We already build the clamp carriage and the hydraulic pump for welding polyethylene water pipe end to end. What the crews are missing is the rest of the machine: the facer that planes both pipe ends at once, the heating plate, the control box, and one stand to keep all three in. Pipe is 315 to 630 mm, SDR 11 or thinner. Both tools have to sit on the carriage's two guide rods. These are 60 mm thick and parallel to the pipe, 800 mm apart on a 45 degree line through its centre, with the upper one on the left. The carriage pushes each pipe onto the facer with up to 3 kN, and onto the plate with 0.15 MPa over the pipe wall. Expect about one big joint an hour, with a few minutes of planing in each.

It lives outdoors, rain included, from -10 to 45 °C. Supply is 380 V three-phase with neutral and earth, on a 32 A plug; our 1.5 kW pump and the weld logger must plug into the box too. The plate works at 200 to 230 °C. I want it hot within 20 minutes and even to 15 K over the pipe faces. The site hoist takes 125 kg, so neither tool may weigh more, and each must come out without moving the other. Packed up, the set has to fit 1050 wide, 850 deep and 1250 high, and it gets slung off the truck. Two things I won't bend on: the facer must not start unless it's on the carriage, and a stuck relay must not cook the plate.

We'd make 200 sets a year. We're a sheet metal, welding and machining shop that buys in its castings. We have no stamping presses, and I don't want injection moulds for this.

The designer's answer:

**What the pipe and the rods ask for**

The largest pipe sets the sizes. A 630 mm SDR 11 wall is 57 mm thick, so its end face is about 103,000 mm², and 0.15 MPa on it is 15.5 kN. That squeezes the plate evenly from both sides and bends nothing. The smallest pipe has a bore radius of 129 mm and the largest an outside radius of 315 mm, and the blades must sweep everything between.

The facer is the harder load case. Each pipe pushes with 3 kN, and a badly aligned pipe may push on one spot first. The hoist sets the materials: a plain steel disc 655 mm across and 20 mm thick weighs 53 kg, and I need two. The discs are therefore 6061 aluminium and the housing is cast aluminium.

**Three bays, one behind the other**

The facer's ring is 680 mm across and the plate 675 mm. Side by side they need 1355 mm before any frame, and the limit is 1050. So I put the control box in front, the facer behind it and the plate at the back, between four portal frames joined by two runners. The frames are 50.8 x 31.75 x 1.5 mm tube, mitred and MIG welded, and the stand is 635 mm wide and, under its lifting lugs, 705 mm high.

The tools hang in the stand as they do on the carriage, on round tubes set 800 mm apart at 45 degrees. Shelves or pegs would need extra feet on both tools; this way the same seats serve twice. The rests are 47.6 mm tube with a 3 mm wall. The facer's whole weight at the middle of its 164 mm bay gives about 10 MPa. The third frame is 48 mm lower than its neighbours, so one upper rest lies across it and serves both tools. Both leave on a slant of 21 degrees to the right, which takes them clear of that rest.

Ramped stops leave the facer 2 mm of play either way. Its blades then stay 14 mm from the frame in front and 18 mm from the one behind. Flared cheeks do the same for the plate, with 1.5 mm.

**Driving two discs with pipe on both sides**

Pipes close off both faces, so the drive must come in from the edge, between the discs. A gear train would have to bridge 551 mm from a motor that clears the pipe. A 12B-1 chain does it in a housing 84 mm thick, cover included. A 1.5 kW motor at 1420 rpm, a 20:1 worm box and sprockets of 15 and 57 teeth turn the discs at 18.7 rpm. With 81% for the worm and 97% for the chain, 10.1 N m at the motor becomes 600 N m at the discs. On the 173 mm pitch radius that pulls the chain with 3.5 kN.

The chain runs 40 mm beyond the gearbox's hollow shaft. I don't want all that pull on the gearbox, so a 6205 bearing sits 15 mm behind the chain and takes about three quarters of it. Its carrier is screwed down only after the bearing has centred it.

The discs run on one spindle in a 6016 and a 6017, whose centres are only 39 mm apart. If 3 kN meets one spot of a 630 pipe's wall, at 286 mm radius, the bearings would see 3 x 286 / 39 = 22 kN each. So twelve PTFE pads stand behind each disc's rim, 0.3 mm clear in normal running, and take the push when the disc leans. A foil between spindle and disc sets that gap. Six M10 screws hold each disc and three spring pins carry its torque.

Each disc has one O1 blade, 210 mm long. Its edge lies 60 mm ahead of the radius and covers radii of 124 to 323 mm. It stands 0.4 mm proud, and the shaving winds outward along an open-ended gullet.

The hook over the upper rod is closed by a hardened pin, since a jammed blade can throw the facer off. A roller switch beside the hook lies in the holding coil of the motor's starter. A 60 mm rod presses it; the thinner rest in the stand doesn't reach it. So far the starting rule rests on this switch alone.

**An even plate**

I could bore the plate for cartridge heaters or clamp elements between two plates. Both leave air gaps, and so cold patches. I cast six ring elements into 26 mm of A356 instead, at radii of 130 to 315 mm. They total 9.2 kW and are paired so that each phase carries 3070 W, which is 14 A. Three steel combs hold the rings at mid-thickness during the pour. The faces get a PTFE coat.

A probe and a separate cut-out sit in gun-drilled pockets. The controller cycles one contactor. The 250 °C cut-out holds in a second one, which, once tripped, stays open until the heating is switched off. One welded relay or contactor therefore can't keep the plate heating. The terminal housing stands on 12 mm steatite breaks and is vented, so silicone hoods cover the live terminals inside.

**The control box**

Heater, facer and pump draw 14 + 3.5 + 3.5 = 21 A, behind a 25 A breaker with a 30 mA earth-leakage trip. The box is folded and welded DC01, with a foam-sealed door and a roof welded all round. The mains cable lies in a drained tray on top. Every instrument, breaker and socket is bought.

**Making 200 a year**

The facer housing is sand cast: 200 a year pays for a pattern but not for a pressure die of that size. It gets 1.5 degrees of draft and 4 mm of stock on machined faces. The plate is gravity die cast round its elements, whose combs stand in the die. Sheet parts are laser-cut and folded, tubes sawn, shafts and rings turned. That needs no stamping press, and as the moulded parts are all bought, no injection mould either. Tubes that weld shut have a 4 mm breather, and each mitred frame shares one.

**Order of assembly**

1. Weld and coat the stand. Weld, coat and wire the box, then bolt it to the front uprights.
2. Fit probe, cut-out, breaks and terminal housing to the plate, then wire it and hood the terminals.
3. Build spindle and bearings into the facer housing. Add tensioner, gearmotor and chain, then close the cover.
4. Centre and tighten the bearing carrier before tensioning the chain, and run a bead of sealant round its flange and screw heads. Bond the pads, choose the foils, screw on the discs, and only then drive the pins and fit the blades.
5. Test the electrics, then lower both tools into their bays.

**Check against the brief**

Where I write "must" from here on, the model that follows doesn't show it yet, and its release waits for it.

- Pipe range: met, by 5 mm inside and 8 mm outside.
- Guide rods: met; seats of 30.5 mm radius, 800 mm apart.
- Feed of 3 kN: the pads catch a leaning disc. Their wear and the share left to the bearings are to be tested.
- Welding pressure: met; the 15.5 kN is balanced across the plate, and 0.15 MPa is under a hundredth of A356's yield stress at 230 °C.
- Packed size: met, at 920 x 771 x 1130 mm in the 1050 x 850 x 1250 allowed.
- Hoist: the facer tallies to about 106 kg, against a limit of 125, and the heater to far less. Both are to be weighed.
- Separate removal: met on the layout, where the facer's stop button passes about 11 mm in front of the heater's cover; to be tried with a hoist.
- Warm-up: 28 kg x 0.96 kJ/kgK x 240 K / 9.2 kW is 12 minutes from -10 °C, before losses. To be tested.
- Evenness: I estimate 13 K, which leaves little in hand. To be tested.
- Supply: met for the load, 21 A on a 32 A plug, and for the pump, but missed for the logger. The logger's socket carries only the plate's temperature signal, no power, so the box must get a fused 220 V outlet for it. I need the logger's draw and plug from you first; then the outlet's place on the wall and the way of its wires have to be worked out. Whether the 25 A breaker holds that load, and the heater's 16 A breaker its 14 A, in a closed box at 45 °C is to be worked out from their makers' derating tables and tested.
- Starting only on the carriage: missed so far, and to be tested on each set. The roller switch feels the upper rod only, not the lower one or the lock pin. In the stand the rest misses its roller by just 2 mm while the facer hangs still, so the bay must also keep the facer from shifting sideways. Switches at fork and pin must join it in series. Their seats and cables have to be worked out first: beside the fork the cover reaches only 11.5 mm beyond the rear disc, and the switch is 30 mm wide.
- Stuck relay: the heating is cut at 250 °C, but the face may coast to about 263 °C, which is hard on the coating. PTFE bears 260 °C for good and about 290 °C for short spells, so such a coast ages it but doesn't ruin it. I can't set the cut-out at 240 °C, as the plate beside it may stand at 230 + 13 = 243 °C in normal work. To be tested, also for false trips at 230 °C.
- Rain and cold: to be tested, above all at the bearing carrier's joint, which has only a bead of sealant round its flange and screw heads. The bead goes on once they are tight, as sealant under the flange could let the chain's pull shift it.
- Slinging: to be tested. I put the centre of gravity at about 520 mm, and lugs on the runners would hold the set some 450 mm below it. So the four lugs stand on the top corners of the front and rear frames, with their eyes at 727 mm. The slings still need a spreader to clear the tall tools. If two lugs carry all 185 kg, doubled for a jerk, each takes 1.8 kN. That puts about 50 MPa on the hardest-worked weld, between the front cross rail and its runner, and about 100 MPa on the runners. I specify 185 kg by my tally of the pieces, so weigh the first set before marking it.

The weakest point is the worm box. It carries 600 x 15/57 / 0.97 = 163 N m on a rating of 166. It works only a few minutes a joint, but there is no clutch, and a stall puts nearly 300 N m on it until the motor breaker trips. Hard feeding will shorten its life. So this stays open: the drive must get a torque limiter or a larger worm box, whose size and seat have to be worked out first. After a plain stop button anyone could start the discs again at once, so the starter's is a latching emergency stop in its coil circuit, with a red head of 40 mm. But it sits on the facer, and whoever feeds the pipe from the pump may not reach it. That need is still missed: a second one must join it in series at the pump, and its cable can't be worked out until you tell me where the pump stands. The tray's lid opens just 30 degrees under the stowed facer, and it shuts fully only with cable and plug taken out.

design.py (build123d, millimetres) builds the pieces and their assembly, and ends with product, the parts list, where each made piece names the folder of its shop programs. Its other words: bodies: what moves as one, the first standing still; joins: how the copies of a body hold; joints: a tree, each at 0 in the pose drawn; stops: copies that meet at the end of a range; loops: pins that close a linkage; couples: gears, screws, belts and cables; followers: pushed along until they touch; cables: drawn only; order: each copy with the way it comes from, and how far; show: about six seconds of the product at work; along: threaded on before the wire is fixed; bends: pressed aside as the other moves; yearly: how many are made in a year; spec: the ratings, loads, sizes and flows of such a product; drives: what moves each axis; tools: tool points with their payload; unit: two parts of one bought reducer or screw; harnesses: wires and cables with their ends, holds and runs, cut to length. Part 1 of 7:

FILE: design.py
"""Facer, heating plate and control box of a butt fusion machine for 315 to 630 mm plastic pipe, in their stand."""

import math

from build123d import *


# ---- Stand: four portal frames on two runners; the bays hold the box, the facer and the heater
TUBE_W, TUBE_T, TUBE_WALL, TUBE_R = 50.8, 31.75, 1.5, 3
STAND_W, STAND_H = 635, 705
INNER_W = STAND_W - 2 * TUBE_W  # between the runners, and over the front frame
WINDOW_W = INNER_W - 2 * TUBE_W  # between the front uprights
RUNNER_X, FRONT_UPRIGHT_X = (STAND_W - TUBE_W) / 2, (INNER_W - TUBE_W) / 2
RUNNER_FRONT, RUNNER_REAR = -76, 691
CAP_T = 1.9
BOX_FRAME_Y, LOW_FRAME_Y, REAR_FRAME_Y = 260, 456, 565  # front faces
SHELF_Z = 308
BEARER_YS = (70, 200)
REST_D, REST_WALL = 47.625, 3
REST_OFFSET, REST_MID_Z = 283, 398  # the rests lie as the carriage's guide rods do: 800 apart, at 45 degrees
LOW_FRAME_H = REST_MID_Z + REST_OFFSET - REST_D / 2
LUG_L, LUG_H, LUG_T, LUG_R, LUG_HOLE = 72, 105, 9.53, 32, 34
LUG_INSET, LUG_LAP, LUG_EYE = 41, 48, 35  # the lugs lap the top corners of the front and rear frames, and their eyes stand above the centre of gravity
PULL_D, PULL_SPAN, PULL_OUT, PULL_BEND = 19.05, 165, 42, 30
BOX_BOLT_Z = 528
CHEEK_W, CHEEK_T, CHEEK_FOOT, CHEEK_H, CHEEK_LIP, CHEEK_FLARE, CHEEK_PLAY = 66, 3.04, 8, 46, 15, 35, 1.5  # a pair on each rest keeps the hot plate off the frames
FIN_L, FIN_H, FIN_T, FIN_RAMP, FIN_PLAY, FIN_ANGLES = 28, 30, 6.35, (12, 18), 2, (160, 115)  # a pair of stops on each rest keeps discs and blades off the frames
SLEEVE_D, SLEEVE_HOLE, BREATHER_D = 12.7, 13, 4  # a breather vents each tube that welds shut
CLEAR = {3: 3.4, 4: 4.5, 5: 5.5, 6: 6.6, 8: 9, 10: 11}  # clearance holes by thread
PITCH = {3: 0.5, 4: 0.7, 5: 0.8, 6: 1, 8: 1.25, 10: 1.5, 20: 2.5}
CLINCH_HOLE = {3: 4.2, 5: 6.4}  # for clinch nuts

# ---- Facer: x to the right, y up, z along the pipe toward the front, from the middle of the discs
FACER_Y, FACER_LEAN = 372, 2  # it hangs 2 degrees off upright on the rests
ROD_D, SEAT_R = 60, 30.5  # the carriage's guide rods, and the seats for them
TOOL_Z = REST_MID_Z - SEAT_R + REST_D / 2
ROD_RADIUS = REST_OFFSET * math.sqrt(2)
LIFT_ANGLE, LIFT = 21, 750  # both tools leave their bays on a slant that clears the upper rest
RING_R, RING_WALL, RING_HALF = 340, 20, 42
FLANK = 26  # of the chain case, from upright
WEB_HALF, WEB_LIP = 11, 7  # the web stands out a little all round
DRAFT, CAST_R, CAST_STOCK = 1.5, 3, 4
EDGE_R = 5
DRIVE_Y = 551
CROWN_R = RING_R - DRIVE_Y * math.sin(math.radians(FLANK))
COVER_T, COVER_INSET, COVER_BORE, FELT_T = 4.76, 1, 92, 4  # the cover lies metal to metal on the case's wall and posts
GASKET_W, GASKET_T, REBATE_W, REBATE_DEPTH = 6, 3, 8, 2  # closed-cell foam, squeezed by a third in a rebate round the wall
CASE_BACK, LAND_INSET = -RING_HALF + COVER_T, COVER_INSET + GASKET_W
PAD_Z, PAD_W, PAD_H, PAD_CORNER, PAD_SLOPE, SPINE_W, SPINE_Z = 24, 132, 150, 40, 20, 66, 22
HUB_D, HUB_SHOULDER_D, LEAD_IN_PLAY, LEAD_IN = 150, 113, 0.4, 2
PAD_FACING_D, HUB_FACING_D = 125, 160
FLANGE_ROOM_D, FLANGE_ROOM_AT = 56, (110, 601, 6)  # clears the motor's flange
RIB_T, RIB_TOP, RIBS, POCKET_FLOOR, POCKET_CORNER = 8, 36, 6, 9, 12
GRIP_OUTLINE = [(-190, 300), (-100, 523), (-195, 523), (-296, 336)]
GRIP_SLOT, GRIP_SLOT_W, GRIP_CORNER = ((-209, 380), (-165, 465)), 44, 34
LOOP_OUTLINE = [(298, -151), (406, -96), (406, 90), (290, 146), (250, -200), (332, -254)]
LOOP_SLOT_X, LOOP_SLOT_H, LOOP_CORNER, LOOP_WAIST = 378, 160, 36, 60
HOOK_OUTLINE = [(-290, 150), (-184, 272), (-285, 364), (-369, 287)]
FORK_OUTLINE = [(335, -328), (335, -268), (298, -208), (308, -130), (130, -310), (204, -280), (215, -328)]
HOOK_MOUTH, FORK_MOUTH = (-25, 131, 220), (0, 157, 70)  # a seat's first and last angle, and the length of its flanks
BOSS_CORNER, BLEND_R = 34, 18
PIN_D, PIN_ANGLE, PIN_OFFSET = 16, 34, 40  # the lock pin crosses the hook's mouth behind the rod, and bears on both sides of it
PIN_SEAT, PIN_NECK_D, PIN_NECK, PIN_KNOB_D, PIN_KNOB_L = 58, 12, 22, 18.5, 10
PIN_L, PIN_HOLE_L, PIN_OPEN, PIN_PULL = 140, 146, 112, 145  # part way out it frees the rod and still hangs in the hook
PIN_BOSS_D, DRAIN_D, DRAIN_L, DRAIN_AT, DRAIN_SPOT_D, DRAIN_SPOT = 32, 8, 53, 143, 10, 20  # a boss walls the hole's end off from the chain, and a drain lets rain and grit out
PIN_COLLAR_D, PIN_COLLAR_T, PIN_SPOT_D, PIN_PLAY = 20, 4, 25, 0.25
DETENT_Z, DETENT_FLOOR, DETENT_R, DETENT_WELL_D, DETENT_WELL = -15, 6.8, 3, 10, 10  # a sprung ball drops into a groove of the pin
PLUNGER_L, PLUNGER_BALL, PLUNGER_STROKE = 18, 4.5, 1.5  # ball plunger M8
LANYARD_AT, LANYARD_THREAD = (-202, 344), 13
COVER_THREAD, DISC_THREAD, END_THREAD = 13, 20, 17  # depths of tapped holes
BEARING_BORES, BEARING_DS, BEARING_W, RACE_T = (85, 80), (130, 125), 22, 7.2  # 6017 behind, which passes freely over the seat of the 6016 in front
BEARING_SEAT_DS, JOURNAL_DS = [d + 0.02 for d in BEARING_DS], [d + 0.015 for d in BEARING_BORES]  # H7 and k6: only the turning rings are tight
BEARING_ZS, BEARING_SHOULDER_DS, SPACER_SHORT = (-21, 18), (98, 88), 0.05
BEARING_SLEEVE_D, RING_PLAY = 93, 0.2  # sleeve, spacers and shims slip over their shafts
DRIFT_D, DRIFT_CIRCLE = 4, 92  # a punch through these holes drives the rear bearing off by its inner ring
FELT_BORE, FELT_D = 104, 130
SPINDLE_Z, DISC_SHIM_T = 43, 0.61  # each disc's shim is picked from foils of 0.3 to 0.91, for a gap of 0.3 over the bonded pads
DISC_D, DISC_T, DISC_Z, DISC_EDGE = 655, 20, SPINDLE_Z + DISC_SHIM_T, 1
DISC_BORE, DISC_CIRCLE, DISC_WELL_D, DISC_WELL = 32, 60, 17.5, 10.5
SPIGOT_L, REGISTER_L, SPINDLE_CORE_D = 6.5, 2.5, 22
DRIVE_PIN_D, DRIVE_PIN_BORE, DRIVE_PIN_L, DRIVE_PINS = 10, 6.5, 32, 3  # spring pins between the screws carry each disc's torque
BLADE_L, BLADE_W, BLADE_T, BLADE_BEVEL, SHIM_T = 210, 36, 6, 45, 0.3
BLADE_R, BLADE_PROUD, BLADE_RELIEF, BLADE_PITCH, BLADE_ANGLE = 213, 0.4, 5, 54, 150
BLADE_LEAD = 60  # the edge runs so far ahead of the radius: it shears at 11 to 25 degrees, and the shaving winds outward
GULLET_W, GULLET_DEPTH, GULLET_CORNER, BLADE_SEAT_W = 110, 13, 7, 45
DISC_HUB_D, DISC_RIM_D, DISC_HOLLOW = 170, 580, 3
THRUST_W, THRUST_T, THRUST_ARC, THRUST_PADS = 9, 1.2, 24, 12  # pads behind each disc's rim take a hard feed
POST_D, POST_ANGLES = 22, (90, 125)  # they back the cover and its pads across the chain case
CHAIN_PITCH, CHAIN_LINKS, ROLLER_D, CHAIN_INNER, CHAIN_PLATE_H, CHAIN_PLATE_T, CHAIN_PIN_D, CHAIN_W = 19.05, 96, 12.07, 11.68, 16.1, 1.9, 5.72, 22.7  # ISO 606 12B-1
WHEEL_TEETH, PINION_TEETH, IDLER_TEETH, TOOTH_W = 57, 15, 13, 11.1
TOOTH_TIP, TOOTH_CHAMFER = 4, (8, 1.5)  # height over the pitch circle; length and depth of the side chamfer
SPROCKET_BACK = -25
CHAIN_Z = SPROCKET_BACK + TOOTH_W / 2
WHEEL_BORE, WHEEL_CIRCLE, FLANGE_D, FLANGE_T = 156, 178, 200, 9
WHEEL_WINDOW_D, WHEEL_WINDOW_CIRCLE, WHEEL_EDGE = 56, 256, 0.5
PINION_BORE, PINION_HUB_D, PINION_L, PINION_RECESS_D, PINION_RECESS = 40, 65, 42, 53, 4
PAD_BORE, PAD_SPIGOT, PAD_WELL_D, PAD_WELL = 68, 4, 15, 6
SHAFT_D, KEY_W, KEY_H, KEY_DEPTH, HUB_KEY_DEPTH = 25, 8, 7, 4, 3.3  # keyed shaft 25, DIN 6885
PINION_KEY_W, PINION_KEY_H, PINION_KEY_DEPTH = 12, 8, 5  # keyed shaft 40, DIN 6885
COLLAR_D, COLLAR_T, LAND_D = 46, 3, 36  # the sprocket bears on the collar, the gearbox's hollow shaft on the land
PINION_KEY_L, GEARBOX_KEY_L, KEY_EDGE, KEYWAY_R = 40, 80, 0.4, 0.6
END_WASHER_D, WASHER_T, SHAFT_SHORT = 32, 4.76, 0.5  # each seat ends short of its hub or ring, so that these are clamped
TAIL_BORE, TAIL_D, TAIL_W, TAIL_RACE_D = 25, 52, 15, 33.6  # a 6205 behind the sprocket takes three quarters of the chain's pull
TAIL_SPACER_D, TAIL_SPACER_T, TAIL_SPACER_L = 50, 3, 6
CARRIER_D, CARRIER_FLANGE_D, CARRIER_FLANGE_T, CARRIER_H, CARRIER_WALL, CARRIER_FLOAT = 63, 92, 7, 18, 4, 1
CARRIER_CIRCLE, CARRIER_SCREWS, CARRIER_HOLE, CARRIER_WASHER_T = 80, 8, 6, 1  # wide holes let the bearing centre its carrier before the screws clamp it
NIPPLE_AT = (-54, 521)  # grease falls on the chain as it runs onto the sprocket
CIRCLIP_T, CIRCLIP_GROOVE_D, CIRCLIP_GROOVE_W, CIRCLIP_LAND, SUPPORT_D, SUPPORT_T = 1.2, 23.9, 1.3, 4, 35, 2  # DIN 471 and DIN 988 for a shaft of 25
STUD_Y, STUD_D, STUD_TIP, STUD_KEY, STUD_WASHER_D = 405, 20, 56, 8, 52
STUD_BOSS_Z, STUD_HOLE, STUD_SPIGOT_D, STUD_THREAD = -3, 20.5, 16, 32
BEAD_ROOM_D, BEAD_ROOM = 36, 8  # for the weld between stud and arm
STUD_RELIEF, STUD_PILOT = (16.4, 6), (8.1, 11)  # diameter, length
ARM_L, ARM_T, ARM_W, ARM_ANGLE = 220, 7.94, 36, -51  # swung out to the case's wall, it takes up a whole pitch of wear
IDLER_BORE, IDLER_W, IDLER_HEAD_D, IDLER_HEAD_T = 16, 17, 23, 5
SWITCH_L, SWITCH_W, SWITCH_T, SWITCH_NOSE, SWITCH_HOLES, SWITCH_HOLE_X = 50, 30, 16, 20, 20, 50  # interlock
SWITCH_ANGLE, SWITCH_TRAVEL, SWITCH_PRESS = 12, 5, 3.5  # a guide rod presses its roller, the thinner rest of the stand doesn't
SWITCH_CABLE_D, CLIP_REACH, CLIP_T, CLIP_W = 6, 11, 1.2, 10
SWITCH_CLIP_START, SWITCH_CLIP_PITCH, SWITCH_CLIP_ANGLE, SWITCH_CLIPS = (-130, 339), 50, 25, 2
# Worm box 063 with an IEC 90 B14 input
WORM_OFFSET, WORM_RATIO = 63, 20
CASE_W, CASE_H, CASE_T, CASE_FOOT = 144, 174, 103, 72
SIDE_FACE, SIDE_SPIGOT_D, SIDE_CIRCLE, HOLLOW_L, SIDE_COVER_CIRCLE, SIDE_COVER_Z = 53, 80, 95, 112, 125, 46
GEARBOX_Z = PAD_Z + SIDE_FACE
INPUT_X, INPUT_T, WORM_BEARING_AT = 95, 8, 44
# Motor IEC 90L B14
MOTOR_FLANGE_D, MOTOR_SPIGOT_D, MOTOR_CIRCLE, MOTOR_SHAFT_D, MOTOR_SHAFT_L = 140, 95, 115, 24, 50
MOTOR_AF, MOTOR_CHAMFER, MOTOR_TOP, MOTOR_L = 152, 30, 60, 283
SHIELD_X, FINS_X, COWL_X, CONE_X = 27, 44, 195, 243
TERMINAL_X, TERMINAL_W, TERMINAL_TOP, MOTOR_GLAND_X, MOTOR_GLAND_Y, MOTOR_GLAND_Z = 88, 92, 93, 108, 76, 58
# The no-volt starter stands on the back of the chain cover, its glands above and below
STARTER_L, STARTER_W, STARTER_H, STARTER_Y, STARTER_FOOT, STARTER_SCREW_GRID = 110, 70, 56, 465, 3, (124, 46, 2, 2)
STARTER_GLAND_X, STARTER_GLAND_L, STARTER_CABLE_D = 36, 18, 10.5
STOP_X, STOP_COLLAR, STOP_D, STOP_H = -20, 8, 40, 10  # its stop button latches

# ---- Heater: axes as for the facer, from the middle of the plate
HEATER_Y, HEATER_LEAN = 527, -2.8
PLATE_D, PLATE_T = 675, 26
PLATE_STOCK, DIE_DRAFT, TOP_PAD_X, LOW_PAD_X = 2, 2, 114, 184  # the head is milled flat from here outward
NECK_W, HEAD_W, HEAD_LOW, HEAD_TOP = 362, 456, 362, 403
FOOT_OUTLINE = [(352, -262), (373, -237), (296, -130), (205, -250), (242, -285), (259, -285)]
EAR_OUTLINE = [(-345, 262), (-370, 278), (-325, 330), (-260, 330), (-170, 282), (-280, 170)]
ELEMENT_D, ELEMENT_BEND, ELEMENT_TOP = 8, 16, 430
ELEMENT_RINGS = [(130 + 37 * k, 22 + 17 * k) for k in range(6)]  # radius, and half the distance between the legs
ELEMENT_WATTS = (670, 1070, 1420, 1650, 2000, 2400)  # rings 1 + 6, 2 + 5 and 3 + 4 load the three phases alike
ELEMENT_COLD_ENDS = (50, 170, 40, 40, 40, 40)  # beyond these the legs heat the rings' gaps and the neck: the pipe zone is even within 13 K
COMB_ENDS, COMB_T, COMB_BACK, COMB_FOOT, COMB_SEAT_D, COMB_ANGLES = (112, 330), 1.52, 10, 4, 7.95, (10, 170, 270)
PROBE_D, PROBE_L, POCKET_D, POCKET_SPARE = 6, 150, 6.2, 2  # probe and cut-out reach into gun-drilled pockets
PROBE_THREAD, PROBE_PITCH, PROBE_CORE, PROBE_PORT, PROBE_CORE_L = 13.157, 1.337, 11.8, 16, 20  # G1/4
LIMITER_X, LIMITER_D = 146, 16  # the cut-out is screwed into the head
LIMITER_THREAD, LIMITER_STUD, LIMITER_STEM, LIMITER_BASE, LIMITER_BODY, LIMITER_TABS, LIMITER_H = 15, 12, 105, 4, 10, 9, 24
LIMITER_BOOT_BORE, LIMITER_BOOT_T, LIMITER_LEAD_D = 18, 1.5, 8.5  # a boot shuts in the cut-out's tabs and their receptacles
LIMITER_SKIRT, LIMITER_BELLY, LIMITER_NECK = (6, 14), (17, 38), (46, 50)  # from and to, over the head
PLATE_EARTH_X, PLATE_EARTH_L, PLATE_EARTH_THREAD, PLATE_EARTH_HOLE, PLATE_EARTH_RISE = 126, 45, 11, 13, 18  # the plate's own earth stud rises into the housing
SPACER_D, SPACER_H, SPACER_X = 30, 12, 200
SPACER_BORE, SPACER_EDGE, HOOD_WASHER_T, JAM_NUT_H = 11.5, 0.5, 2, 5
HOOD_H, HOOD_DEPTH, HOOD_T, HOOD_LIP = 153, 54, 1.9, 22
HOOD_FLOOR = HEAD_TOP + SPACER_H
HOOD_Y = HOOD_FLOOR + HOOD_H / 2
VENT_D, VENT_GRID = 11, (19.5, 17.5, 19, 5)
BOOT_BORE, BOOT_T, BOOT_SKIRT, BOOT_ROOM, BOOT_PORT, BOOT_GRIP, STAR_COVER_L = 9, 2, 4, 8.5, 7, 0.3, 104  # silicone hoods keep rain and wires from the terminals behind the vents
LUG_LEAN = 37  # the lugs lean apart, toward the cover
HOOD_SCREW_GRID = (213, HOOD_H - 24, 3, 2)
BAR_D, BAR_WALL, BAR_L, BAR_Y = 25.4, 3.5, 848, 542
BAR_PLAY, BAR_THREAD, BAR_CORE = 0.15, 12, (18.5, 16)
HANGER_T, HANGER_W, HANGER_FOOT, HANGER_H, HANGER_PLAY = 3.04, 44, 42, 146, 0.3
BAR_SLOT_X, BAR_SLOT_L, BAR_SLOT_W = 140, 70, 14  # the cable leaves the handle bar here
HAND_GRIP_L, HAND_GRIP_D, HAND_GRIP_BORE, HAND_FLANGE_D = 150, 38, 23.8, 65  # stretched onto the bar
GUARD_START, GUARD_BEND, GUARD_SWEEP = 12, 46, 90
SENSOR_GLAND_Y, SENSOR_GLAND_HOLE = 483, 12.2  # gland M12
HOOD_EARTH_SPOT, COVER_EARTH_SPOT, WELD_STUD_L, WELD_STUD_FOOT = (206, 512), (204, 458), 16, 0.8
BEAD_H, TERMINAL_PIN_L, STAR_W, STAR_T, RING_LUG_T = 10, 22, 10, 1.52, 0.8  # the star bar or a ring lug is clamped between the nuts of a terminal

# ---- Control box
SHEET, FLOOR_T, ROOF_T, DOOR_T, FRONT_T = 1.21, 1.52, 1.9, 1.52, 1.9  # floor and roof, the door and its narrow frame are thicker than the walls
BOX_W, BOX_D, BOX_H, BOX_Y = 416, 200, 335, 35
FLOOR_FLANGE, TRAY_H = 10, 54  # the mains cable is stowed in a tray on the roof
TRAY_Z, BOX_BACK = SHELF_Z + BOX_H, BOX_Y + BOX_D
BOX_TOP = TRAY_Z + TRAY_H
DOOR_W, DOOR_H, DOOR_DEPTH, DOOR_Z, DOOR_GAP = 382, 302, 12, 475, 2
REVEAL, STOP_LAP, STOP_T, STOP_CORNER, STOP_PLAY = 20.5, 12, 1.9, 4, 0.3
CORNER_GAP = 0.1  # root of the door's corner welds
SEAL_T, SEAL_CORNER = 12, 2  # soft foam, which the door's edge squeezes by 29%
PIVOT_IN, PIVOT_DEPTH, PIVOT_D, PIVOT_L, PIVOT_TAIL, DOOR_SWING = 7, 6, 4, 336, 30, 115
PIVOT_BEND, PIVOT_LEAD, PIVOT_EYE, PIVOT_WAY, PIVOT_HOLES = 6, 0.8, 4.1, 5, (4.1, 4.2)  # the rod drops through, and is bonded in the box's lower hole with retaining compound
PIVOT_WASHER = (4.2, 6)
LID_FLANGE, LID_PLAY, LID_TAIL, LID_AJAR, LID_SWING = 10, 0.8, 20, 3.3, 110  # the lid lies on the mains cable
HINGE_D, HINGE_L, HINGE_SPAN, LEAF_T, LEAF_DROP, LEAF_HOLES = 10, 40, 120, 1.5, 28, 22
LID_HANDLE_X, LID_HANDLE_L, LID_HANDLE_W, LID_HANDLE_H, LID_HANDLE_HOLES, LID_HANDLE_SEAT = 380, 140, 26, 36, 118, 10
STIFFENER_H, STIFFENER_LIP, STIFFENER_TOP = 46, 18, 52  # an angle in the tray carries the lid's hinges
# Door and lid each have a stay: a link whose bush runs in a slotted track, and stops at the slot's end
STAY_L, STAY_W, STAY_T, STAY_ROOT = 216, 14, 6.35, (130, 33)  # the link's pivot lies so far from the hinge, along and inward
TRACK_L, TRACK_LEG, TRACK_FOOT, TRACK_T, TRACK_SLOT, TRACK_SLOT_AT = 262, 26, 16, 1.9, 238, 15
BUSH_D, BUSH_L, BUSH_FLANGE_D, BUSH_H, STAY_PLAY = 10, 3, 16.5, 6, 0.4
ANCHOR_T, ANCHOR_H, ANCHOR_FOOT, ANCHOR_LIP = 2.28, 36, 53, 25
ANCHOR_BACK, ANCHOR_ENDS = 49, (-18, 230)  # from the door's hinge
# Places on the door, from its middle
METER_SPOTS = [(-98, 69), (19, 69)]
CONTROLLER_SPOT, TIMER_SPOT = (-98, -81), (19, -81)
TOGGLE_SPOTS = [(-41, -81), (84, -81)]
BUTTON_SPOTS = [(61, 3), (107, 3)]
ALARM_SPOT, LOCK_SPOT = (124, 67), (153, 3)
TOGGLE_PIVOT, TOGGLE_TILT, BUTTON_TRAVEL = 5, 10, 2.5
TOGGLE_PLATE_W, TOGGLE_PLATE_H, TOGGLE_PLATE_T = 16, 30, 0.5
LOCK_PROUD = 9
LOCK_GRIP, LOCK_CAM_L, LOCK_RAMP = REVEAL + STOP_T + 0.1, 38, 25
METER_W, METER_H, METER_APRON, METER_BODY_D, METER_STUDS = 64, 56, 20, 48, [(-26, -19), (26, -19)]
METER_DEPTH, METER_POLES, TOGGLE_DEPTH, TOGGLE_TABS, BUTTON_DEPTH, BUTTON_TABS, ALARM_DEPTH, ALARM_POLES = 40, 24, 28, 12, 32, 7, 42, 9
METER_CAP_GRIP, METER_CAP_L, METER_CAP_T, METER_CAP_SLOT = 10, 26, 1.5, (7, 18)
BEZEL, CUTOUT, CONTROLLER_W, CONTROLLER_DEPTH = 48, 45.3, 44.4, 84  # IEC 61554, 48 x 48
BEZEL_T, WINDOW_T, WINDOW_H = 11, 1.5, 14.5  # a clear cover lies over each bezel
CONTROLLER_TERMINALS = (30, 6.2, 2, 6)
# Places on the right wall: y, z
MAINS_SPOT, BREAKER_SPOT = (193, 598), (183, 524)
MAINS_GLAND_L, SOCKET_FLANGE_T, LEVER_DROP, LEVER_TILT = 28, 3, 10, 35
SOCKET_DEPTH, SOCKET_CUP = 16, 6
MODULE, MODULE_H, MODULE_SHOULDER = 17.8, 85, 44  # DIN 43880
BREAKER_W, BREAKER_NOSE, BREAKER_D, BREAKER_PROUD = 4 * MODULE, 45, 68, 4
# Sockets: place, barrel, its length, flange, screws apart, hole in the wall
SOCKETS = {
    "Heater socket": ((100, 352), 40, 22, 52, 42, 36),
    "Facer socket": ((168, 350), 32, 27, 40, 31, 26),
    "Logger socket": ((209, 352), 30, 24, 36, 28, 22),
    "Pump socket": ((140, 430), 44, 20, 52, 42, 36),
}
SOCKET_POLES = {"Heater socket": 8, "Facer socket": 4, "Logger socket": 3, "Pump socket": 4}
RAIL_W, RAIL_H, RAIL_T, RAIL_L, SHORT_RAIL_L = 35, 7.5, 1, 240, 80  # EN 60715
PANEL_W, PANEL_H, PANEL_T, PANEL_X, PANEL_STANDOFF = 280, 270, 1.52, -30, 10
RAIL_X, RAIL_ROWS, RAIL_HOLES, SHORT_RAIL_HOLES, EARTH_SPOT, STANDOFF_D = -15, 160, 226, 50, (129, 92), 7.1
DUCT_W, DUCT_H, DUCT_T, DUCT_PITCH, DUCT_SLOT, DUCT_SILL = 25, 60, 1.2, 20, 10, 12
# Rail devices: width, height, depth, nose, shoulder, poles
MODULAR = (MODULE_H, BREAKER_D, BREAKER_NOSE, MODULE_SHOULDER)
DEVICES = {"End stop": (9.5, 45, 35, 20, 22, 0), "Rail terminal": (6.2, 47.7, 42, 33, 31.5, 1), "Earth terminal": (6.2, 47.7, 42, 33, 31.5, 1),
           "Control fuse": (2 * MODULE, *MODULAR, 2), "Heater breaker": (3 * MODULE, *MODULAR, 3), "Motor breaker": (3 * MODULE, *MODULAR, 3),
           "Heater contactor": (3 * MODULE, *MODULAR, 4), "Limit contactor": (3 * MODULE, *MODULAR, 4)}
TERMINALS, EARTH_TERMINALS, ROW_STARTS = 6, 3, (-67, -106)  # each row starts so far along its rail
CAGE_H, BUSBAR_PINS, BUSBAR_PIN_T, BUSBAR_H, FEED_L, FEED_PITCH = 6, 11, 2, 12, 20, 12
BUSBAR_PIN_L, BUS_SCREW_L, BUS_SCREW_WELL = 13, 15, 8
TIE_MOUNT_W, TIE_MOUNT_H = 19, 4.5
# Tie mounts on plate, floor, door, and the cases of controller and timer: place, and the angle at which the wires cross them
PANEL_TIES = [((119, 48), 90), ((124, -48), -70)]
FLOOR_TIES = [((-142, -20), -120), ((-30, 15), 180), ((35, 15), 180), ((110, 5), 160)]
DOOR_TIES = [((-145, -25), 90), ((-95, 27), 0), ((-45, 27), 0), ((10, 27), 0), ((65, 27), 0)]
CASE_TIES = [((9, 60), 60)]
FLOOR_EARTH_SPOT, DOOR_EARTH_SPOT = (-178, 60), (-150, 90)
CLINCH_STUD_D, CLINCH_STUD_L, EARTH_WASHER_T = 6, 20, 1.6  # the main earth stud, in the galvanised plate
PANEL_SCREW_GRID = (PANEL_W - 24, PANEL_H - 24, 2, 2)
BRACKET_L, BRACKET_FOOT, BRACKET_H = 92, 28, 50
EAR_T, EAR_L, EAR_FOOT, EAR_H = 3.04, 48, 30, 30

# ---- Cables and their plugs
MAINS_CABLE_D, HEATER_CABLE_D, MOTOR_CABLE_D, SENSOR_CABLE_D = 15, 13, 10.5, 5.5
FACER_PLUG, HEATER_PLUG = ((d, 76, SOCKETS[name][1], SOCKET_POLES[name]) for d, name in ((38, "Facer socket"), (48, "Heater socket")))  # coupling ring, length, the socket's barrel, poles
BARREL_WALL, SHROUD_T, SHROUD_L, SHROUD_PLAY, CONTACT_D = 2.5, 1.4, 12, 0.1, 3.6  # the live sockets have the holes, the plugs the pins
# The mains plug, IEC 60309 32 A 3P+N+E, lies in the tray
CEE_L, CEE_BODY_D, CEE_BODY_L, CEE_GLAND_D, CEE_GLAND_L = 155, 68, 55, 36, 26
CEE_SHROUD_D, CEE_SHROUD_BORE, CEE_SHROUD_L, CEE_CIRCLE, CEE_PINS = 63.4, 54.6, 46, 30.3, (8, 6, 6, 6, 6)
COIL_R, COIL_TURNS, COIL_PITCH, TIE_W, TIE_T = 99, 4, 10.8, 4.8, 1.3  # the motor cable is stowed round its motor
BAND_L, BAND_T = 16, 0.5  # bands bind the sensor lead to the heater cable, which hangs in three loops over the right grip
# Each band's place on the heater, and the way the cable runs there
BANDS = [((402, 113, 20), (0.2, 0, -1)), ((340, 447, -40), (-0.2, 1, -0.15)),
         ((450, 378, 38), (0.15, -1, 0)), ((361, 380, -66), (-0.12, 1, 0.1)), ((470, 360, 64), (0.05, -1, -0.25)), ((234, 346, -104), (-0.6, 1, 0.25))]

UP = (Align.CENTER, Align.CENTER, Align.MIN)
DOWN = (Align.CENTER, Align.CENTER, Align.MAX)
SIDES = (-1, 1)
FACING_FRONT, FACING_BACK, FLIP, ALONG_X = Rot(90, 0, 0), Rot(-90, 0, 0), Rot(180, 0, 0), Rot(0, 90, 0)


# ---- Geometry shared by several pieces
def polar(radius, angle, centre=(0, 0)):
    return (centre[0] + radius * math.cos(math.radians(angle)), centre[1] + radius * math.sin(math.radians(angle)))


def circle_spots(diameter, count, start=0):
    return [polar(diameter / 2, start + 360 * k / count) for k in range(count)]


def grid_spots(step_x, step_y, count_x, count_y):
    return [((i - (count_x - 1) / 2) * step_x, (j - (count_y - 1) / 2) * step_y) for i in range(count_x) for j in range(count_y)]


def corners(sketch, *points):
    """The sketch's corner nearest to each point."""
    return [sketch.vertices().sort_by_distance((*point, 0))[0] for point in points]


def kinks(sketch):
    """The corners of the sketch that aren't rounded yet."""
    loops = [wire.order_edges() for wire in sketch.wires()]
    return corners(sketch, *[tuple(a @ 1)[:2] for loop in loops for a, b in zip(loop, [*loop[1:], loop[0]]) if (a % 1).get_angle(b % 0) > 0.5])


def rod_seats(lean):
    """Middles of the upper and the lower guide rod, for a tool that hangs at this lean."""
    return polar(ROD_RADIUS, 135 - lean), polar(ROD_RADIUS, -45 - lean)


def seat_outline(centre, start, end, outline, radius=SEAT_R):
    """A boss that lies on a guide rod: the seat runs from the angle start to end, the outline on from there."""
    with BuildSketch() as boss:
        with BuildLine():
            seat = CenterArc(centre, radius, start, end - start)
            Polyline(seat @ 1, *outline, seat @ 0)
        make_face()
    return boss.sketch


def seat_mouth(centre, start, end, length, stock=0):
    """The room of a rod seat and its two flanks."""
    ends = [polar(length, angle + turn, polar(SEAT_R - stock, angle, centre)) for angle, turn in ((end, 90), (start, -90))]
    return seat_outline(centre, start, end, ends, SEAT_R - stock)


def channel_section(width, depth, sheet, lip=0):
    """Bent sheet: a U on the x axis, open toward +y, with an inside radius of one thickness and perhaps return lips."""
    height = depth if lip else 2 * depth
    with BuildSketch() as section:
        with Locations((0, height / 2)):
            RectangleRounded(width, height, 2 * sheet)
            RectangleRounded(width - 2 * sheet, height - 2 * sheet, sheet, mode=Mode.SUBTRACT)
        with Locations((0, depth / 2 if lip else depth)):
            Rectangle(width - 2 * lip, 2 * depth, align=UP[1:], mode=Mode.SUBTRACT)
    return section.sketch


def angle_section(leg_x, leg_y, sheet):
    """Bent sheet: an L with its outer corner at the origin."""
    with BuildSketch() as section:
        Polygon((0, 0), (leg_x, 0), (leg_x, sheet), (sheet, sheet), (sheet, leg_y), (0, leg_y), align=None)
        fillet(corners(section, (sheet, sheet)), sheet)
        fillet(corners(section, (0, 0)), 2 * sheet)
    return section.sketch


def pan(length, width, depth, sheet, lip=0):
    """Sheet on z = 0 with four flanges folded up; the two long ones may have return lips."""
    with BuildPart() as tray:
        extrude(Plane.XZ * channel_section(length, depth, sheet), width / 2 - 2 * sheet, both=True)
        extrude(Plane.YZ * channel_section(width, depth, sheet, lip), length / 2 - 2 * sheet, both=True)
    return tray.part


def turned(*profile):
    """A round body about z from its half section (radius, z)."""
    with BuildPart() as body:
        with BuildSketch(Plane.XZ):
            with BuildLine():
                Polyline(*profile, close=True)
            make_face()
        revolve(axis=Axis.Z)
    return body.part


def ring(bore, outside, height):
    with BuildPart() as body:
        Cylinder(outside / 2, height, align=UP)
        Hole(bore / 2)
    return body.part


def tapped(d, depth):
    """The room of a blind thread under z = 0; its drill goes three pitches deeper."""
    core, end = (d - PITCH[d]) / 2, -depth - 3 * PITCH[d]
    return turned((0, 0), (d / 2, 0), (d / 2, -depth), (core, -depth), (core, end), (0, end - 0.6 * core))


def drilled(d, depth):
    """The room of a blind hole under z = 0, with the drill's point beyond this depth."""
    return turned((0, 0), (d / 2, 0), (d / 2, -depth), (0, -depth - 0.3 * d))


def level(shape, z):
    """The shape's flat faces at this height."""
    return shape.faces().filter_by(Plane.XY).filter_by_position(Axis.Z, z - 0.01, z + 0.01)


def drafted(outline, height, radius=0, angle=DRAFT):
    """A cast block, or the room of a cast pocket: it narrows from z = 0 to this height, where its edge may be rounded."""
    with BuildPart() as block:
        extrude(outline, height, dir=(0, 0, 1))
        draft(block.faces().filter_by(Plane.XY, reverse=True), Plane.XY, math.copysign(angle, height))
        if radius:
            fillet(level(block, height).edges(), radius)
    return block.part


# ---- Standard fasteners
HEXAGONS = {3: (5.5, 2, 2.4), 4: (7, 2.8, 3.2), 6: (10, 4, 5.2), 8: (13, 5.3, 6.8), 10: (16, 6.4, 8.4), 20: (30, 12.5, 18)}  # across flats, head, nut
CAP_HEADS = {5: (8.5, 4), 6: (10, 5), 8: (13, 6), 10: (16, 8)}  # head, key
SUNK_KEYS, SUNK_HEAD = {5: 3, 6: 4, 8: 5}, 2.24  # ISO 10642: key; the head in diameters
PAN_HEADS = {3: (5.6, 2.4), 4: (8, 3.1), 5: (9.5, 3.7), 6: (12, 4.6)}
CLINCH_NUTS, CLINCH_SHANK = {3: (6.3, 1.5), 5: (8.7, 2)}, 0.9  # body, height
SPRING_WASHERS = {6: (9.9, 1.6), 8: (12.7, 2), 10: (16, 2.5)}  # DIN 7980: outside, thickness
LOCK_NUTS = {4: 5, 6: 7, 8: 9.2}  # height


def hexagon(flats, height, bore=0):
    with BuildPart() as body:
        Cylinder(flats / math.sqrt(3), height, align=UP)
        chamfer(body.edges().filter_by(GeomType.CIRCLE), min(flats * 0.06, height / 4))
        with BuildSketch():
            RegularPolygon(flats / 2 - 0.01, 6, major_radius=False)
        extrude(amount=height, mode=Mode.INTERSECT)
        if bore:
            Hole(bore / 2)
    return body.part


def make_nut(d):
    return hexagon(HEXAGONS[d][0], HEXAGONS[d][2], d)


def make_lock_nut(d):  # with a nylon ring
    flats, _, height = HEXAGONS[d]
    with BuildPart() as nut:
        add(make_nut(d))
        with Locations((0, 0, height)):
            Cone(0.47 * flats, 0.4 * flats, LOCK_NUTS[d] - height, align=UP)
        Hole(d / 2)
    return nut.part


def make_clinch_nut(d):
    (body, height), shank = CLINCH_NUTS[d], CLINCH_HOLE[d] / 2
    return turned((d / 2, -CLINCH_SHANK), (shank, -CLINCH_SHANK), (shank, 0), (body / 2, 0), (body / 2, height), (d / 2, height))


def make_hex_bolt(d, length):
    with BuildPart() as bolt:
        add(hexagon(*HEXAGONS[d][:2]))
        Cylinder(d / 2, length, align=DOWN)
    return bolt.part


def make_cap_screw(d, length):
    head, key = CAP_HEADS[d]
    with BuildPart() as screw:
        Cylinder(head / 2, d, align=UP)
        chamfer(screw.edges().sort_by(Axis.Z)[-1], d / 10)
        Cylinder(d / 2, length, align=DOWN)
        with BuildSketch(Plane.XY.offset(d)):
            RegularPolygon(key / 2, 6, major_radius=False)
        extrude(amount=-0.55 * d, mode=Mode.SUBTRACT)
    return screw.part


def make_sunk_screw(d, length):
    with BuildPart() as screw:
        Cone(d / 2, SUNK_HEAD * d / 2, 0.62 * d, align=DOWN)
        Cylinder(d / 2, length, align=DOWN)
        with BuildSketch():
            RegularPolygon(SUNK_KEYS[d] / 2, 6, major_radius=False)
        extrude(amount=-0.44 * d, mode=Mode.SUBTRACT)
    return screw.part


def make_pan_screw(d, length):
    head, height = PAN_HEADS[d]
    with BuildPart() as screw:
        Cylinder(head / 2, height, align=UP)
        fillet(screw.edges().sort_by(Axis.Z)[-1], height / 2)
        Cylinder(d / 2, length, align=DOWN)
        with Locations(Pos(0, 0, height), Pos(0, 0, height) * Rot(0, 0, 90)):
            Box(d, d / 5, height / 2, align=DOWN, mode=Mode.SUBTRACT)
    return screw.part


def make_key(length):
    with BuildPart() as key:
        with BuildSketch():
            SlotOverall(length, KEY_W)
        extrude(amount=KEY_H)
        chamfer(key.edges().filter_by(Plane.XY), KEY_EDGE)
    return key.part


def make_sprocket_key():  # square-ended, so that it bears over the whole hub
    with BuildPart() as key:
        Box(PINION_KEY_L, PINION_KEY_W, PINION_KEY_H, align=UP)
        chamfer(key.edges().filter_by(Axis.X), KEY_EDGE)
    return key.part


def make_drive_pin():  # ISO 8752
    with BuildPart() as pin:
        Cylinder(DRIVE_PIN_D / 2, DRIVE_PIN_L)
        chamfer(pin.edges().filter_by(GeomType.CIRCLE), 1)
        Hole(DRIVE_PIN_BORE / 2)
        Box(DRIVE_PIN_D, 0.8, DRIVE_PIN_L, align=(Align.MIN, Align.CENTER, Align.CENTER), mode=Mode.SUBTRACT)
    return pin.part


def make_circlip():
    inner = CIRCLIP_GROOVE_D / 2
    with BuildPart() as circlip:
        with BuildSketch():
            with Locations((0, 0.6)):
                Circle(inner + 2.4)
            with PolarLocations(inner + 2.2, 2, -107, 34, endpoint=True):
                Circle(2.3)
                Circle(1, mode=Mode.SUBTRACT)  # for the pliers
            Circle(inner, mode=Mode.SUBTRACT)
            Rectangle(4.2, SHAFT_D, align=DOWN[1:], mode=Mode.SUBTRACT)
        extrude(amount=CIRCLIP_T)
    return circlip.part


def make_spring_washer(d):
    outside, thick = SPRING_WASHERS[d]
    with BuildPart() as washer:
        add(ring(d + 0.2, outside, thick))
        with Locations(Pos(outside / 2, 0, thick / 2) * Rot(30, 0, 0)):
            Box(outside / 2, 0.3, 4 * thick, mode=Mode.SUBTRACT)
    return washer.part


def make_weld_stud():  # ISO 13918 PT M6
    return turned((0, 0), (3.75, 0), (3.75, WELD_STUD_FOOT), (6 / 2, WELD_STUD_FOOT), (6 / 2, WELD_STUD_L), (0, WELD_STUD_L))


def make_clinch_stud():  # its head lies flush in the sheet
    with BuildPart() as stud:
        Cylinder(CLINCH_STUD_D / 2, CLINCH_STUD_L, align=UP)
        chamfer(stud.edges().sort_by(Axis.Z)[-1], CLINCH_STUD_D / 10)
    return stud.part


def make_threaded_stud():
    with BuildPart() as stud:
        Cylinder(6 / 2, PLATE_EARTH_L, align=DOWN)
        chamfer(stud.edges().sort_by(Axis.Z)[0], 0.6)
    return stud.part


def make_p_clip(cable):
    """Round a cable along x, which runs beside the screw at +y."""
    with BuildPart() as clip:
        with BuildSketch(Plane.YZ):
            with Locations((-CLIP_W / 2, 0)):
                Rectangle(CLIP_W / 2 + CLIP_REACH, 2 * CLIP_T, align=(Align.MIN, Align.MIN))
            with Locations((CLIP_REACH, cable / 2 + CLIP_T)):
                Circle(cable / 2 + CLIP_T)
                Circle(cable / 2, mode=Mode.SUBTRACT)
        extrude(amount=CLIP_W / 2, both=True)
        Hole(CLEAR[4] / 2)
    return clip.part


# ---- Stand
def box_tube(length, width=TUBE_W, mitres=(False, False)):
    """Tube along z from 0, its width along x; a mitred end is longest at +x."""
    with BuildPart() as tube:
        with BuildSketch():
            RectangleRounded(width, TUBE_T, TUBE_R)
            RectangleRounded(width - 2 * TUBE_WALL, TUBE_T - 2 * TUBE_WALL, TUBE_R - TUBE_WALL, mode=Mode.SUBTRACT)
        extrude(amount=length)
        if mitres[0]:
            split(bisect_by=Plane((0, 0, width / 2), z_dir=(1, 0, 1)))
        if mitres[1]:
            split(bisect_by=Plane((0, 0, length - width / 2), z_dir=(1, 0, -1)))
    return tube.part


def vented(tube):
    """The tube with a breather half way along its +y side, which faces down or back"""
    with BuildPart() as rail:
        add(tube)
        with Locations(Pos(0, 0, tube.bounding_box().center().Z) * Rot(-90, 0, 0)):
            Cylinder(BREATHER_D / 2, TUBE_W, align=UP, mode=Mode.SUBTRACT)
    return rail.part


def make_runner():
    return vented(box_tube(RUNNER_REAR - RUNNER_FRONT))


def make_runner_cap():
    with BuildPart() as cap:
        with BuildSketch():
            RectangleRounded(TUBE_W, TUBE_T, TUBE_R)
        extrude(amount=CAP_T)
    return cap.part


def make_cross_rail():
    return vented(box_tube(INNER_W))


def make_front_upright():
    with BuildPart() as upright:
        add(make_upright())
        with Locations(Pos(0, 0, BOX_BOLT_Z - TUBE_T) * Rot(90, 0, 0)):
            Cylinder(SLEEVE_HOLE / 2, TUBE_W, mode=Mode.SUBTRACT)
    return upright.part


def make_crush_sleeve():  # lies in the upright between washer and ear, and keeps the box's bolt from denting it
    return ring(SLEEVE_D - 2 * TUBE_WALL, SLEEVE_D, TUBE_T)


def make_upright():
    return box_tube(STAND_H - TUBE_T, mitres=(False, True))


def make_short_upright():
    return box_tube(LOW_FRAME_H - TUBE_T, mitres=(False, True))


def make_front_top_rail():
    return vented(box_tube(INNER_W, mitres=(True, True)))


def make_top_rail():
    return vented(box_tube(STAND_W, mitres=(True, True)))


def make_shelf_rail():
    return vented(box_tube(WINDOW_W, TUBE_T))


def make_shelf_side_rail():
    return vented(box_tube(BOX_FRAME_Y - TUBE_T))


def make_upper_rest():
    return vented(ring(REST_D - 2 * REST_WALL, REST_D, REAR_FRAME_Y - BOX_FRAME_Y - TUBE_T))


def make_facer_rest():
    return vented(ring(REST_D - 2 * REST_WALL, REST_D, LOW_FRAME_Y - BOX_FRAME_Y - TUBE_T))


def make_heater_rest():
    return vented(ring(REST_D - 2 * REST_WALL, REST_D, REAR_FRAME_Y - LOW_FRAME_Y - TUBE_T))


def make_rest_cheek():
    """Sits astride a rest, whose axis is z; its lip flares toward +z and leads the plate's ear in"""
    bend = Axis((0, CHEEK_H, 2 * CHEEK_T), (1, 0, 0))
    with BuildPart() as cheek:
        with Locations((0, CHEEK_H)):
            Box(CHEEK_W, CHEEK_H - CHEEK_FOOT, CHEEK_T, align=(Align.CENTER, Align.MAX, Align.MIN))
        top = cheek.faces().sort_by(Axis.Y)[-1]
        revolve(top, bend, CHEEK_FLARE)
        extrude(top.rotate(bend, CHEEK_FLARE), CHEEK_LIP)
        Hole(REST_D / 2)
    return cheek.part


def make_facer_stop():
    """Stands on edge along a rest, which runs along x; its ramp leads hook or fork in, and its edge at x = 0 holds them"""
    with BuildPart() as stop:
        with BuildSketch() as outline:
            Polygon((0, 0), (FIN_L, 0), (FIN_L, FIN_H), (FIN_RAMP[0], FIN_H), (0, FIN_H - FIN_RAMP[1]), align=None)
            fillet(outline.vertices().filter_by_position(Axis.Y, 1, FIN_H), EDGE_R)
        extrude(amount=FIN_T / 2, both=True)
    return stop.part


def make_lifting_lug():
    with BuildPart() as lug:
        with BuildSketch() as outline:
            Rectangle(LUG_L, LUG_H)
            fillet(corners(outline, (-LUG_L, LUG_H), (LUG_L, LUG_H)), LUG_R)
            with Locations((0, LUG_H / 2 - LUG_EYE)):
                Circle(LUG_HOLE / 2, mode=Mode.SUBTRACT)
        extrude(amount=LUG_T / 2, both=True)
    return lug.part

def make_pull_handle():
    half = PULL_SPAN / 2
    with BuildPart() as handle:
        with BuildLine():
            FilletPolyline((-half, 0), (-half, -PULL_OUT), (half, -PULL_OUT), (half, 0), radius=PULL_BEND)
        with BuildSketch(Plane.XZ):
            with Locations((-half, 0)):
                Circle(PULL_D / 2)
        sweep()
    return handle.part


# ---- Facer
HOOK_SEAT, FORK_SEAT = rod_seats(FACER_LEAN)
PIN_PLACE = Pos(*HOOK_SEAT) * Rot(0, 0, PIN_ANGLE) * Pos(-PIN_OFFSET, PIN_SEAT) * Rot(-90, 0, 0)
IDLER_AT = polar(ARM_L, ARM_ANGLE, (0, STUD_Y))
DETENT_AT, PIN_BOSS_AT = (tuple((PIN_PLACE * Pos(0, 0, z)).position)[:2] for z in (DETENT_Z, -PIN_HOLE_L))
DRAIN_PLACE = PIN_PLACE * Pos(-DRAIN_L, 0, -DRAIN_AT) * Rot(0, -90, 0)
BLADE_HOLES, WHEEL_WINDOWS = grid_spots(BLADE_PITCH, 0, 4, 1), circle_spots(WHEEL_WINDOW_CIRCLE, 9)
BLADE_FOOT = BLADE_W - 2 * BLADE_T / math.tan(math.radians(BLADE_BEVEL))
BEARING_SEATS = [(Pos(0, 0, BEARING_ZS[0]) * FLIP, BEARING_W), (Pos(0, 0, RING_HALF), RING_HALF - BEARING_ZS[1])]  # mouth and depth
# On the back of the chain cover, z outward
SWITCH_PLACE = Pos(*polar(ROD_D / 2 - SWITCH_PRESS, SWITCH_ANGLE, HOOK_SEAT)) * Rot(0, 0, SWITCH_ANGLE) * FLIP
SWITCH_SCREWS = [SWITCH_PLACE * Pos(SWITCH_HOLE_X, side * SWITCH_HOLES / 2) for side in SIDES]
SWITCH_CLIP_PLACES = [Pos(*polar(k * SWITCH_CLIP_PITCH, SWITCH_CLIP_ANGLE, SWITCH_CLIP_START)) * Rot(0, 0, SWITCH_CLIP_ANGLE) * FLIP for k in range(SWITCH_CLIPS)]
STARTER_PLACE = Pos(0, STARTER_Y) * FLIP
STARTER_SCREWS = [STARTER_PLACE * Pos(*spot) for spot in grid_spots(*STARTER_SCREW_GRID)]
STARTER_GLANDS = [Rot(0, 0, turn) * Pos(STARTER_GLAND_X, -STARTER_W / 2, STARTER_H / 2) * FACING_FRONT for turn in (0, 180)]  # for the motor, for the interlock
COVER_SCREW_INSET, COVER_SCREW_STEP = RING_WALL / 2 + COVER_INSET + 0.5, (90 + FLANK) / 4
POST_SPOTS = [polar(RING_R - COVER_SCREW_INSET, angle) for angle in POST_ANGLES]
THRUST_ANGLES = [angle - 90 for angle, _ in grid_spots(COVER_SCREW_STEP, 0, THRUST_PADS, 1)]  # between the cover's screws
DRIVE_PIN_SPOTS, DRIFT_SPOTS = circle_spots(DISC_CIRCLE, DRIVE_PINS), circle_spots(DRIFT_CIRCLE, 2)
DISC_SCREW_SPOTS, JACK_SPOTS = circle_spots(DISC_CIRCLE, 6, 30), circle_spots(DISC_CIRCLE, DRIVE_PINS, 180 / DRIVE_PINS)
SPINDLE_ENDS = {hand: Rot(0, 90 - 90 * hand, 0) * Pos(0, 0, SPINDLE_Z) for hand in (1, -1)}
CARRIER_SPOTS = circle_spots(CARRIER_CIRCLE, CARRIER_SCREWS)


def case_outline(inset=0):
    """Ring and chain case: two circles and their tangents, with a bay behind the hand slot."""
    low, high = polar(RING_R - inset, FLANK), polar(CROWN_R - inset, FLANK, (0, DRIVE_Y))
    with BuildSketch() as outline:
        with BuildLine():
            ThreePointArc((-low[0], low[1]), (0, inset - RING_R), low)
            Line(low, high)
            ThreePointArc(high, (0, DRIVE_Y + CROWN_R - inset), (-high[0], high[1]))
            Line((-high[0], high[1]), (-low[0], low[1]))
        make_face()
        SlotArc(Edge.make_line(*GRIP_SLOT), GRIP_SLOT_W + 2 * (WEB_LIP + inset), mode=Mode.SUBTRACT)
        fillet(kinks(outline), BOSS_CORNER - inset)
    return outline.sketch


def case_band(width):
    """A band round the land on which the cover lies."""
    with BuildSketch() as band:
        add(case_outline(LAND_INSET - width))
        add(case_outline(LAND_INSET), mode=Mode.SUBTRACT)
    return band.sketch


def cover_screw_spots():
    inset = COVER_SCREW_INSET
    low, high = Vector(polar(RING_R - inset, FLANK)), Vector(polar(CROWN_R - inset, FLANK, (0, DRIVE_Y)))
    right = [Vector(polar(RING_R - inset, FLANK - k * COVER_SCREW_STEP)) for k in (1, 2, 3)] + [low + (high - low) * k / 3 for k in range(4)]
    slot = Edge.make_line(*GRIP_SLOT)
    bay = slot @ 0.5 + (slot % 0.5).rotate(Axis.Z, -90) * (GRIP_SLOT_W / 2 + WEB_LIP + inset)
    left = [bay if p is right[-2] else Vector(-p.X, p.Y) for p in right]
    return [(p.X, p.Y) for p in left + right] + [(0, inset - RING_R), (0, DRIVE_Y + CROWN_R - inset), *POST_SPOTS]


def rim_outline(body):
    """Ring or chain case with the hook for the upper guide rod and the fork for the lower one, as cast."""
    with BuildSketch() as rim:
        Polygon(*HOOK_OUTLINE, align=None)
        Polygon(*FORK_OUTLINE, align=None)
        add(seat_mouth(HOOK_SEAT, -LIFT_ANGLE, *HOOK_MOUTH[1:], CAST_STOCK), mode=Mode.SUBTRACT)
        add(seat_mouth(FORK_SEAT, *FORK_MOUTH, CAST_STOCK), mode=Mode.SUBTRACT)
        add(body)
        fillet(corners(rim, HOOK_OUTLINE[2], FORK_OUTLINE[1]), BOSS_CORNER)
        fillet(corners(rim, *FORK_OUTLINE[2:4]), 2 * BOSS_CORNER)
        fillet([tip for tip in kinks(rim) if math.hypot(tip.X, tip.Y) > ROD_RADIUS - SEAT_R], EDGE_R)
        fillet(kinks(rim), BLEND_R)
    return rim.sketch


def web_outline():
    """The web with the hand slot and the side loop."""
    with BuildSketch() as body:
        add(rim_outline(case_outline()))
        offset(amount=WEB_LIP)
    with BuildSketch() as web:
        Polygon(*GRIP_OUTLINE, align=None)
        Polygon(*LOOP_OUTLINE, align=None)
        fillet(corners(web, GRIP_OUTLINE[2]), GRIP_CORNER)
        fillet(corners(web, *LOOP_OUTLINE[1:3]), LOOP_CORNER)
        fillet(corners(web, LOOP_OUTLINE[0]), LOOP_WAIST)
        with Locations((LOOP_SLOT_X, 0)):
            Rectangle(LOOP_SLOT_X, LOOP_SLOT_H, align=(Align.MAX, Align.CENTER), mode=Mode.SUBTRACT)
        add(body.sketch)
        fillet(kinks(web), POCKET_CORNER)
        SlotArc(Edge.make_line(*GRIP_SLOT), GRIP_SLOT_W, mode=Mode.SUBTRACT)
    return web.sketch


def rib_pocket():  # between the bearing hub, the ring and two ribs
    with BuildSketch() as pocket:
        Circle(RING_R - RING_WALL - 2 * CAST_R)
        Circle(HUB_D / 2 + 2 * CAST_R, mode=Mode.SUBTRACT)
        apex = (RIB_T / 2 / math.sin(math.pi / RIBS), 0)
        Polygon(apex, *[polar(2 * RING_R, side * 180 / RIBS, apex) for side in SIDES], align=None, mode=Mode.INTERSECT)
        fillet(kinks(pocket), POCKET_CORNER)
    return drafted(pocket.sketch, POCKET_FLOOR - RIB_TOP, EDGE_R)


def chain_room():
    """The hollow behind the web, with the bearing hub, the bosses of lock pin and tensioner and the cover's posts standing in it"""
    with BuildSketch() as outline:
        add(case_outline(RING_WALL))
        with Locations(PIN_BOSS_AT):
            Circle(PIN_BOSS_D / 2, mode=Mode.SUBTRACT)
        fillet(kinks(outline), POCKET_CORNER)
    with BuildPart() as room:
        with Locations((0, 0, CASE_BACK - CAST_STOCK)):
            add(drafted(outline.sketch, CAST_STOCK - CASE_BACK))
        for spot, diameter, face in (((0, 0), HUB_D, BEARING_ZS[0]), ((0, STUD_Y), STUD_WASHER_D, STUD_BOSS_Z), *[(post, POST_D, CASE_BACK) for post in POST_SPOTS]):
            with BuildSketch(mode=Mode.PRIVATE) as boss:
                with Locations(spot):
                    Circle(diameter / 2)
            add(drafted(boss.sketch, face - CAST_STOCK), mode=Mode.SUBTRACT)
        fillet(level(room, 0).edges(), CAST_R)
    return room.part
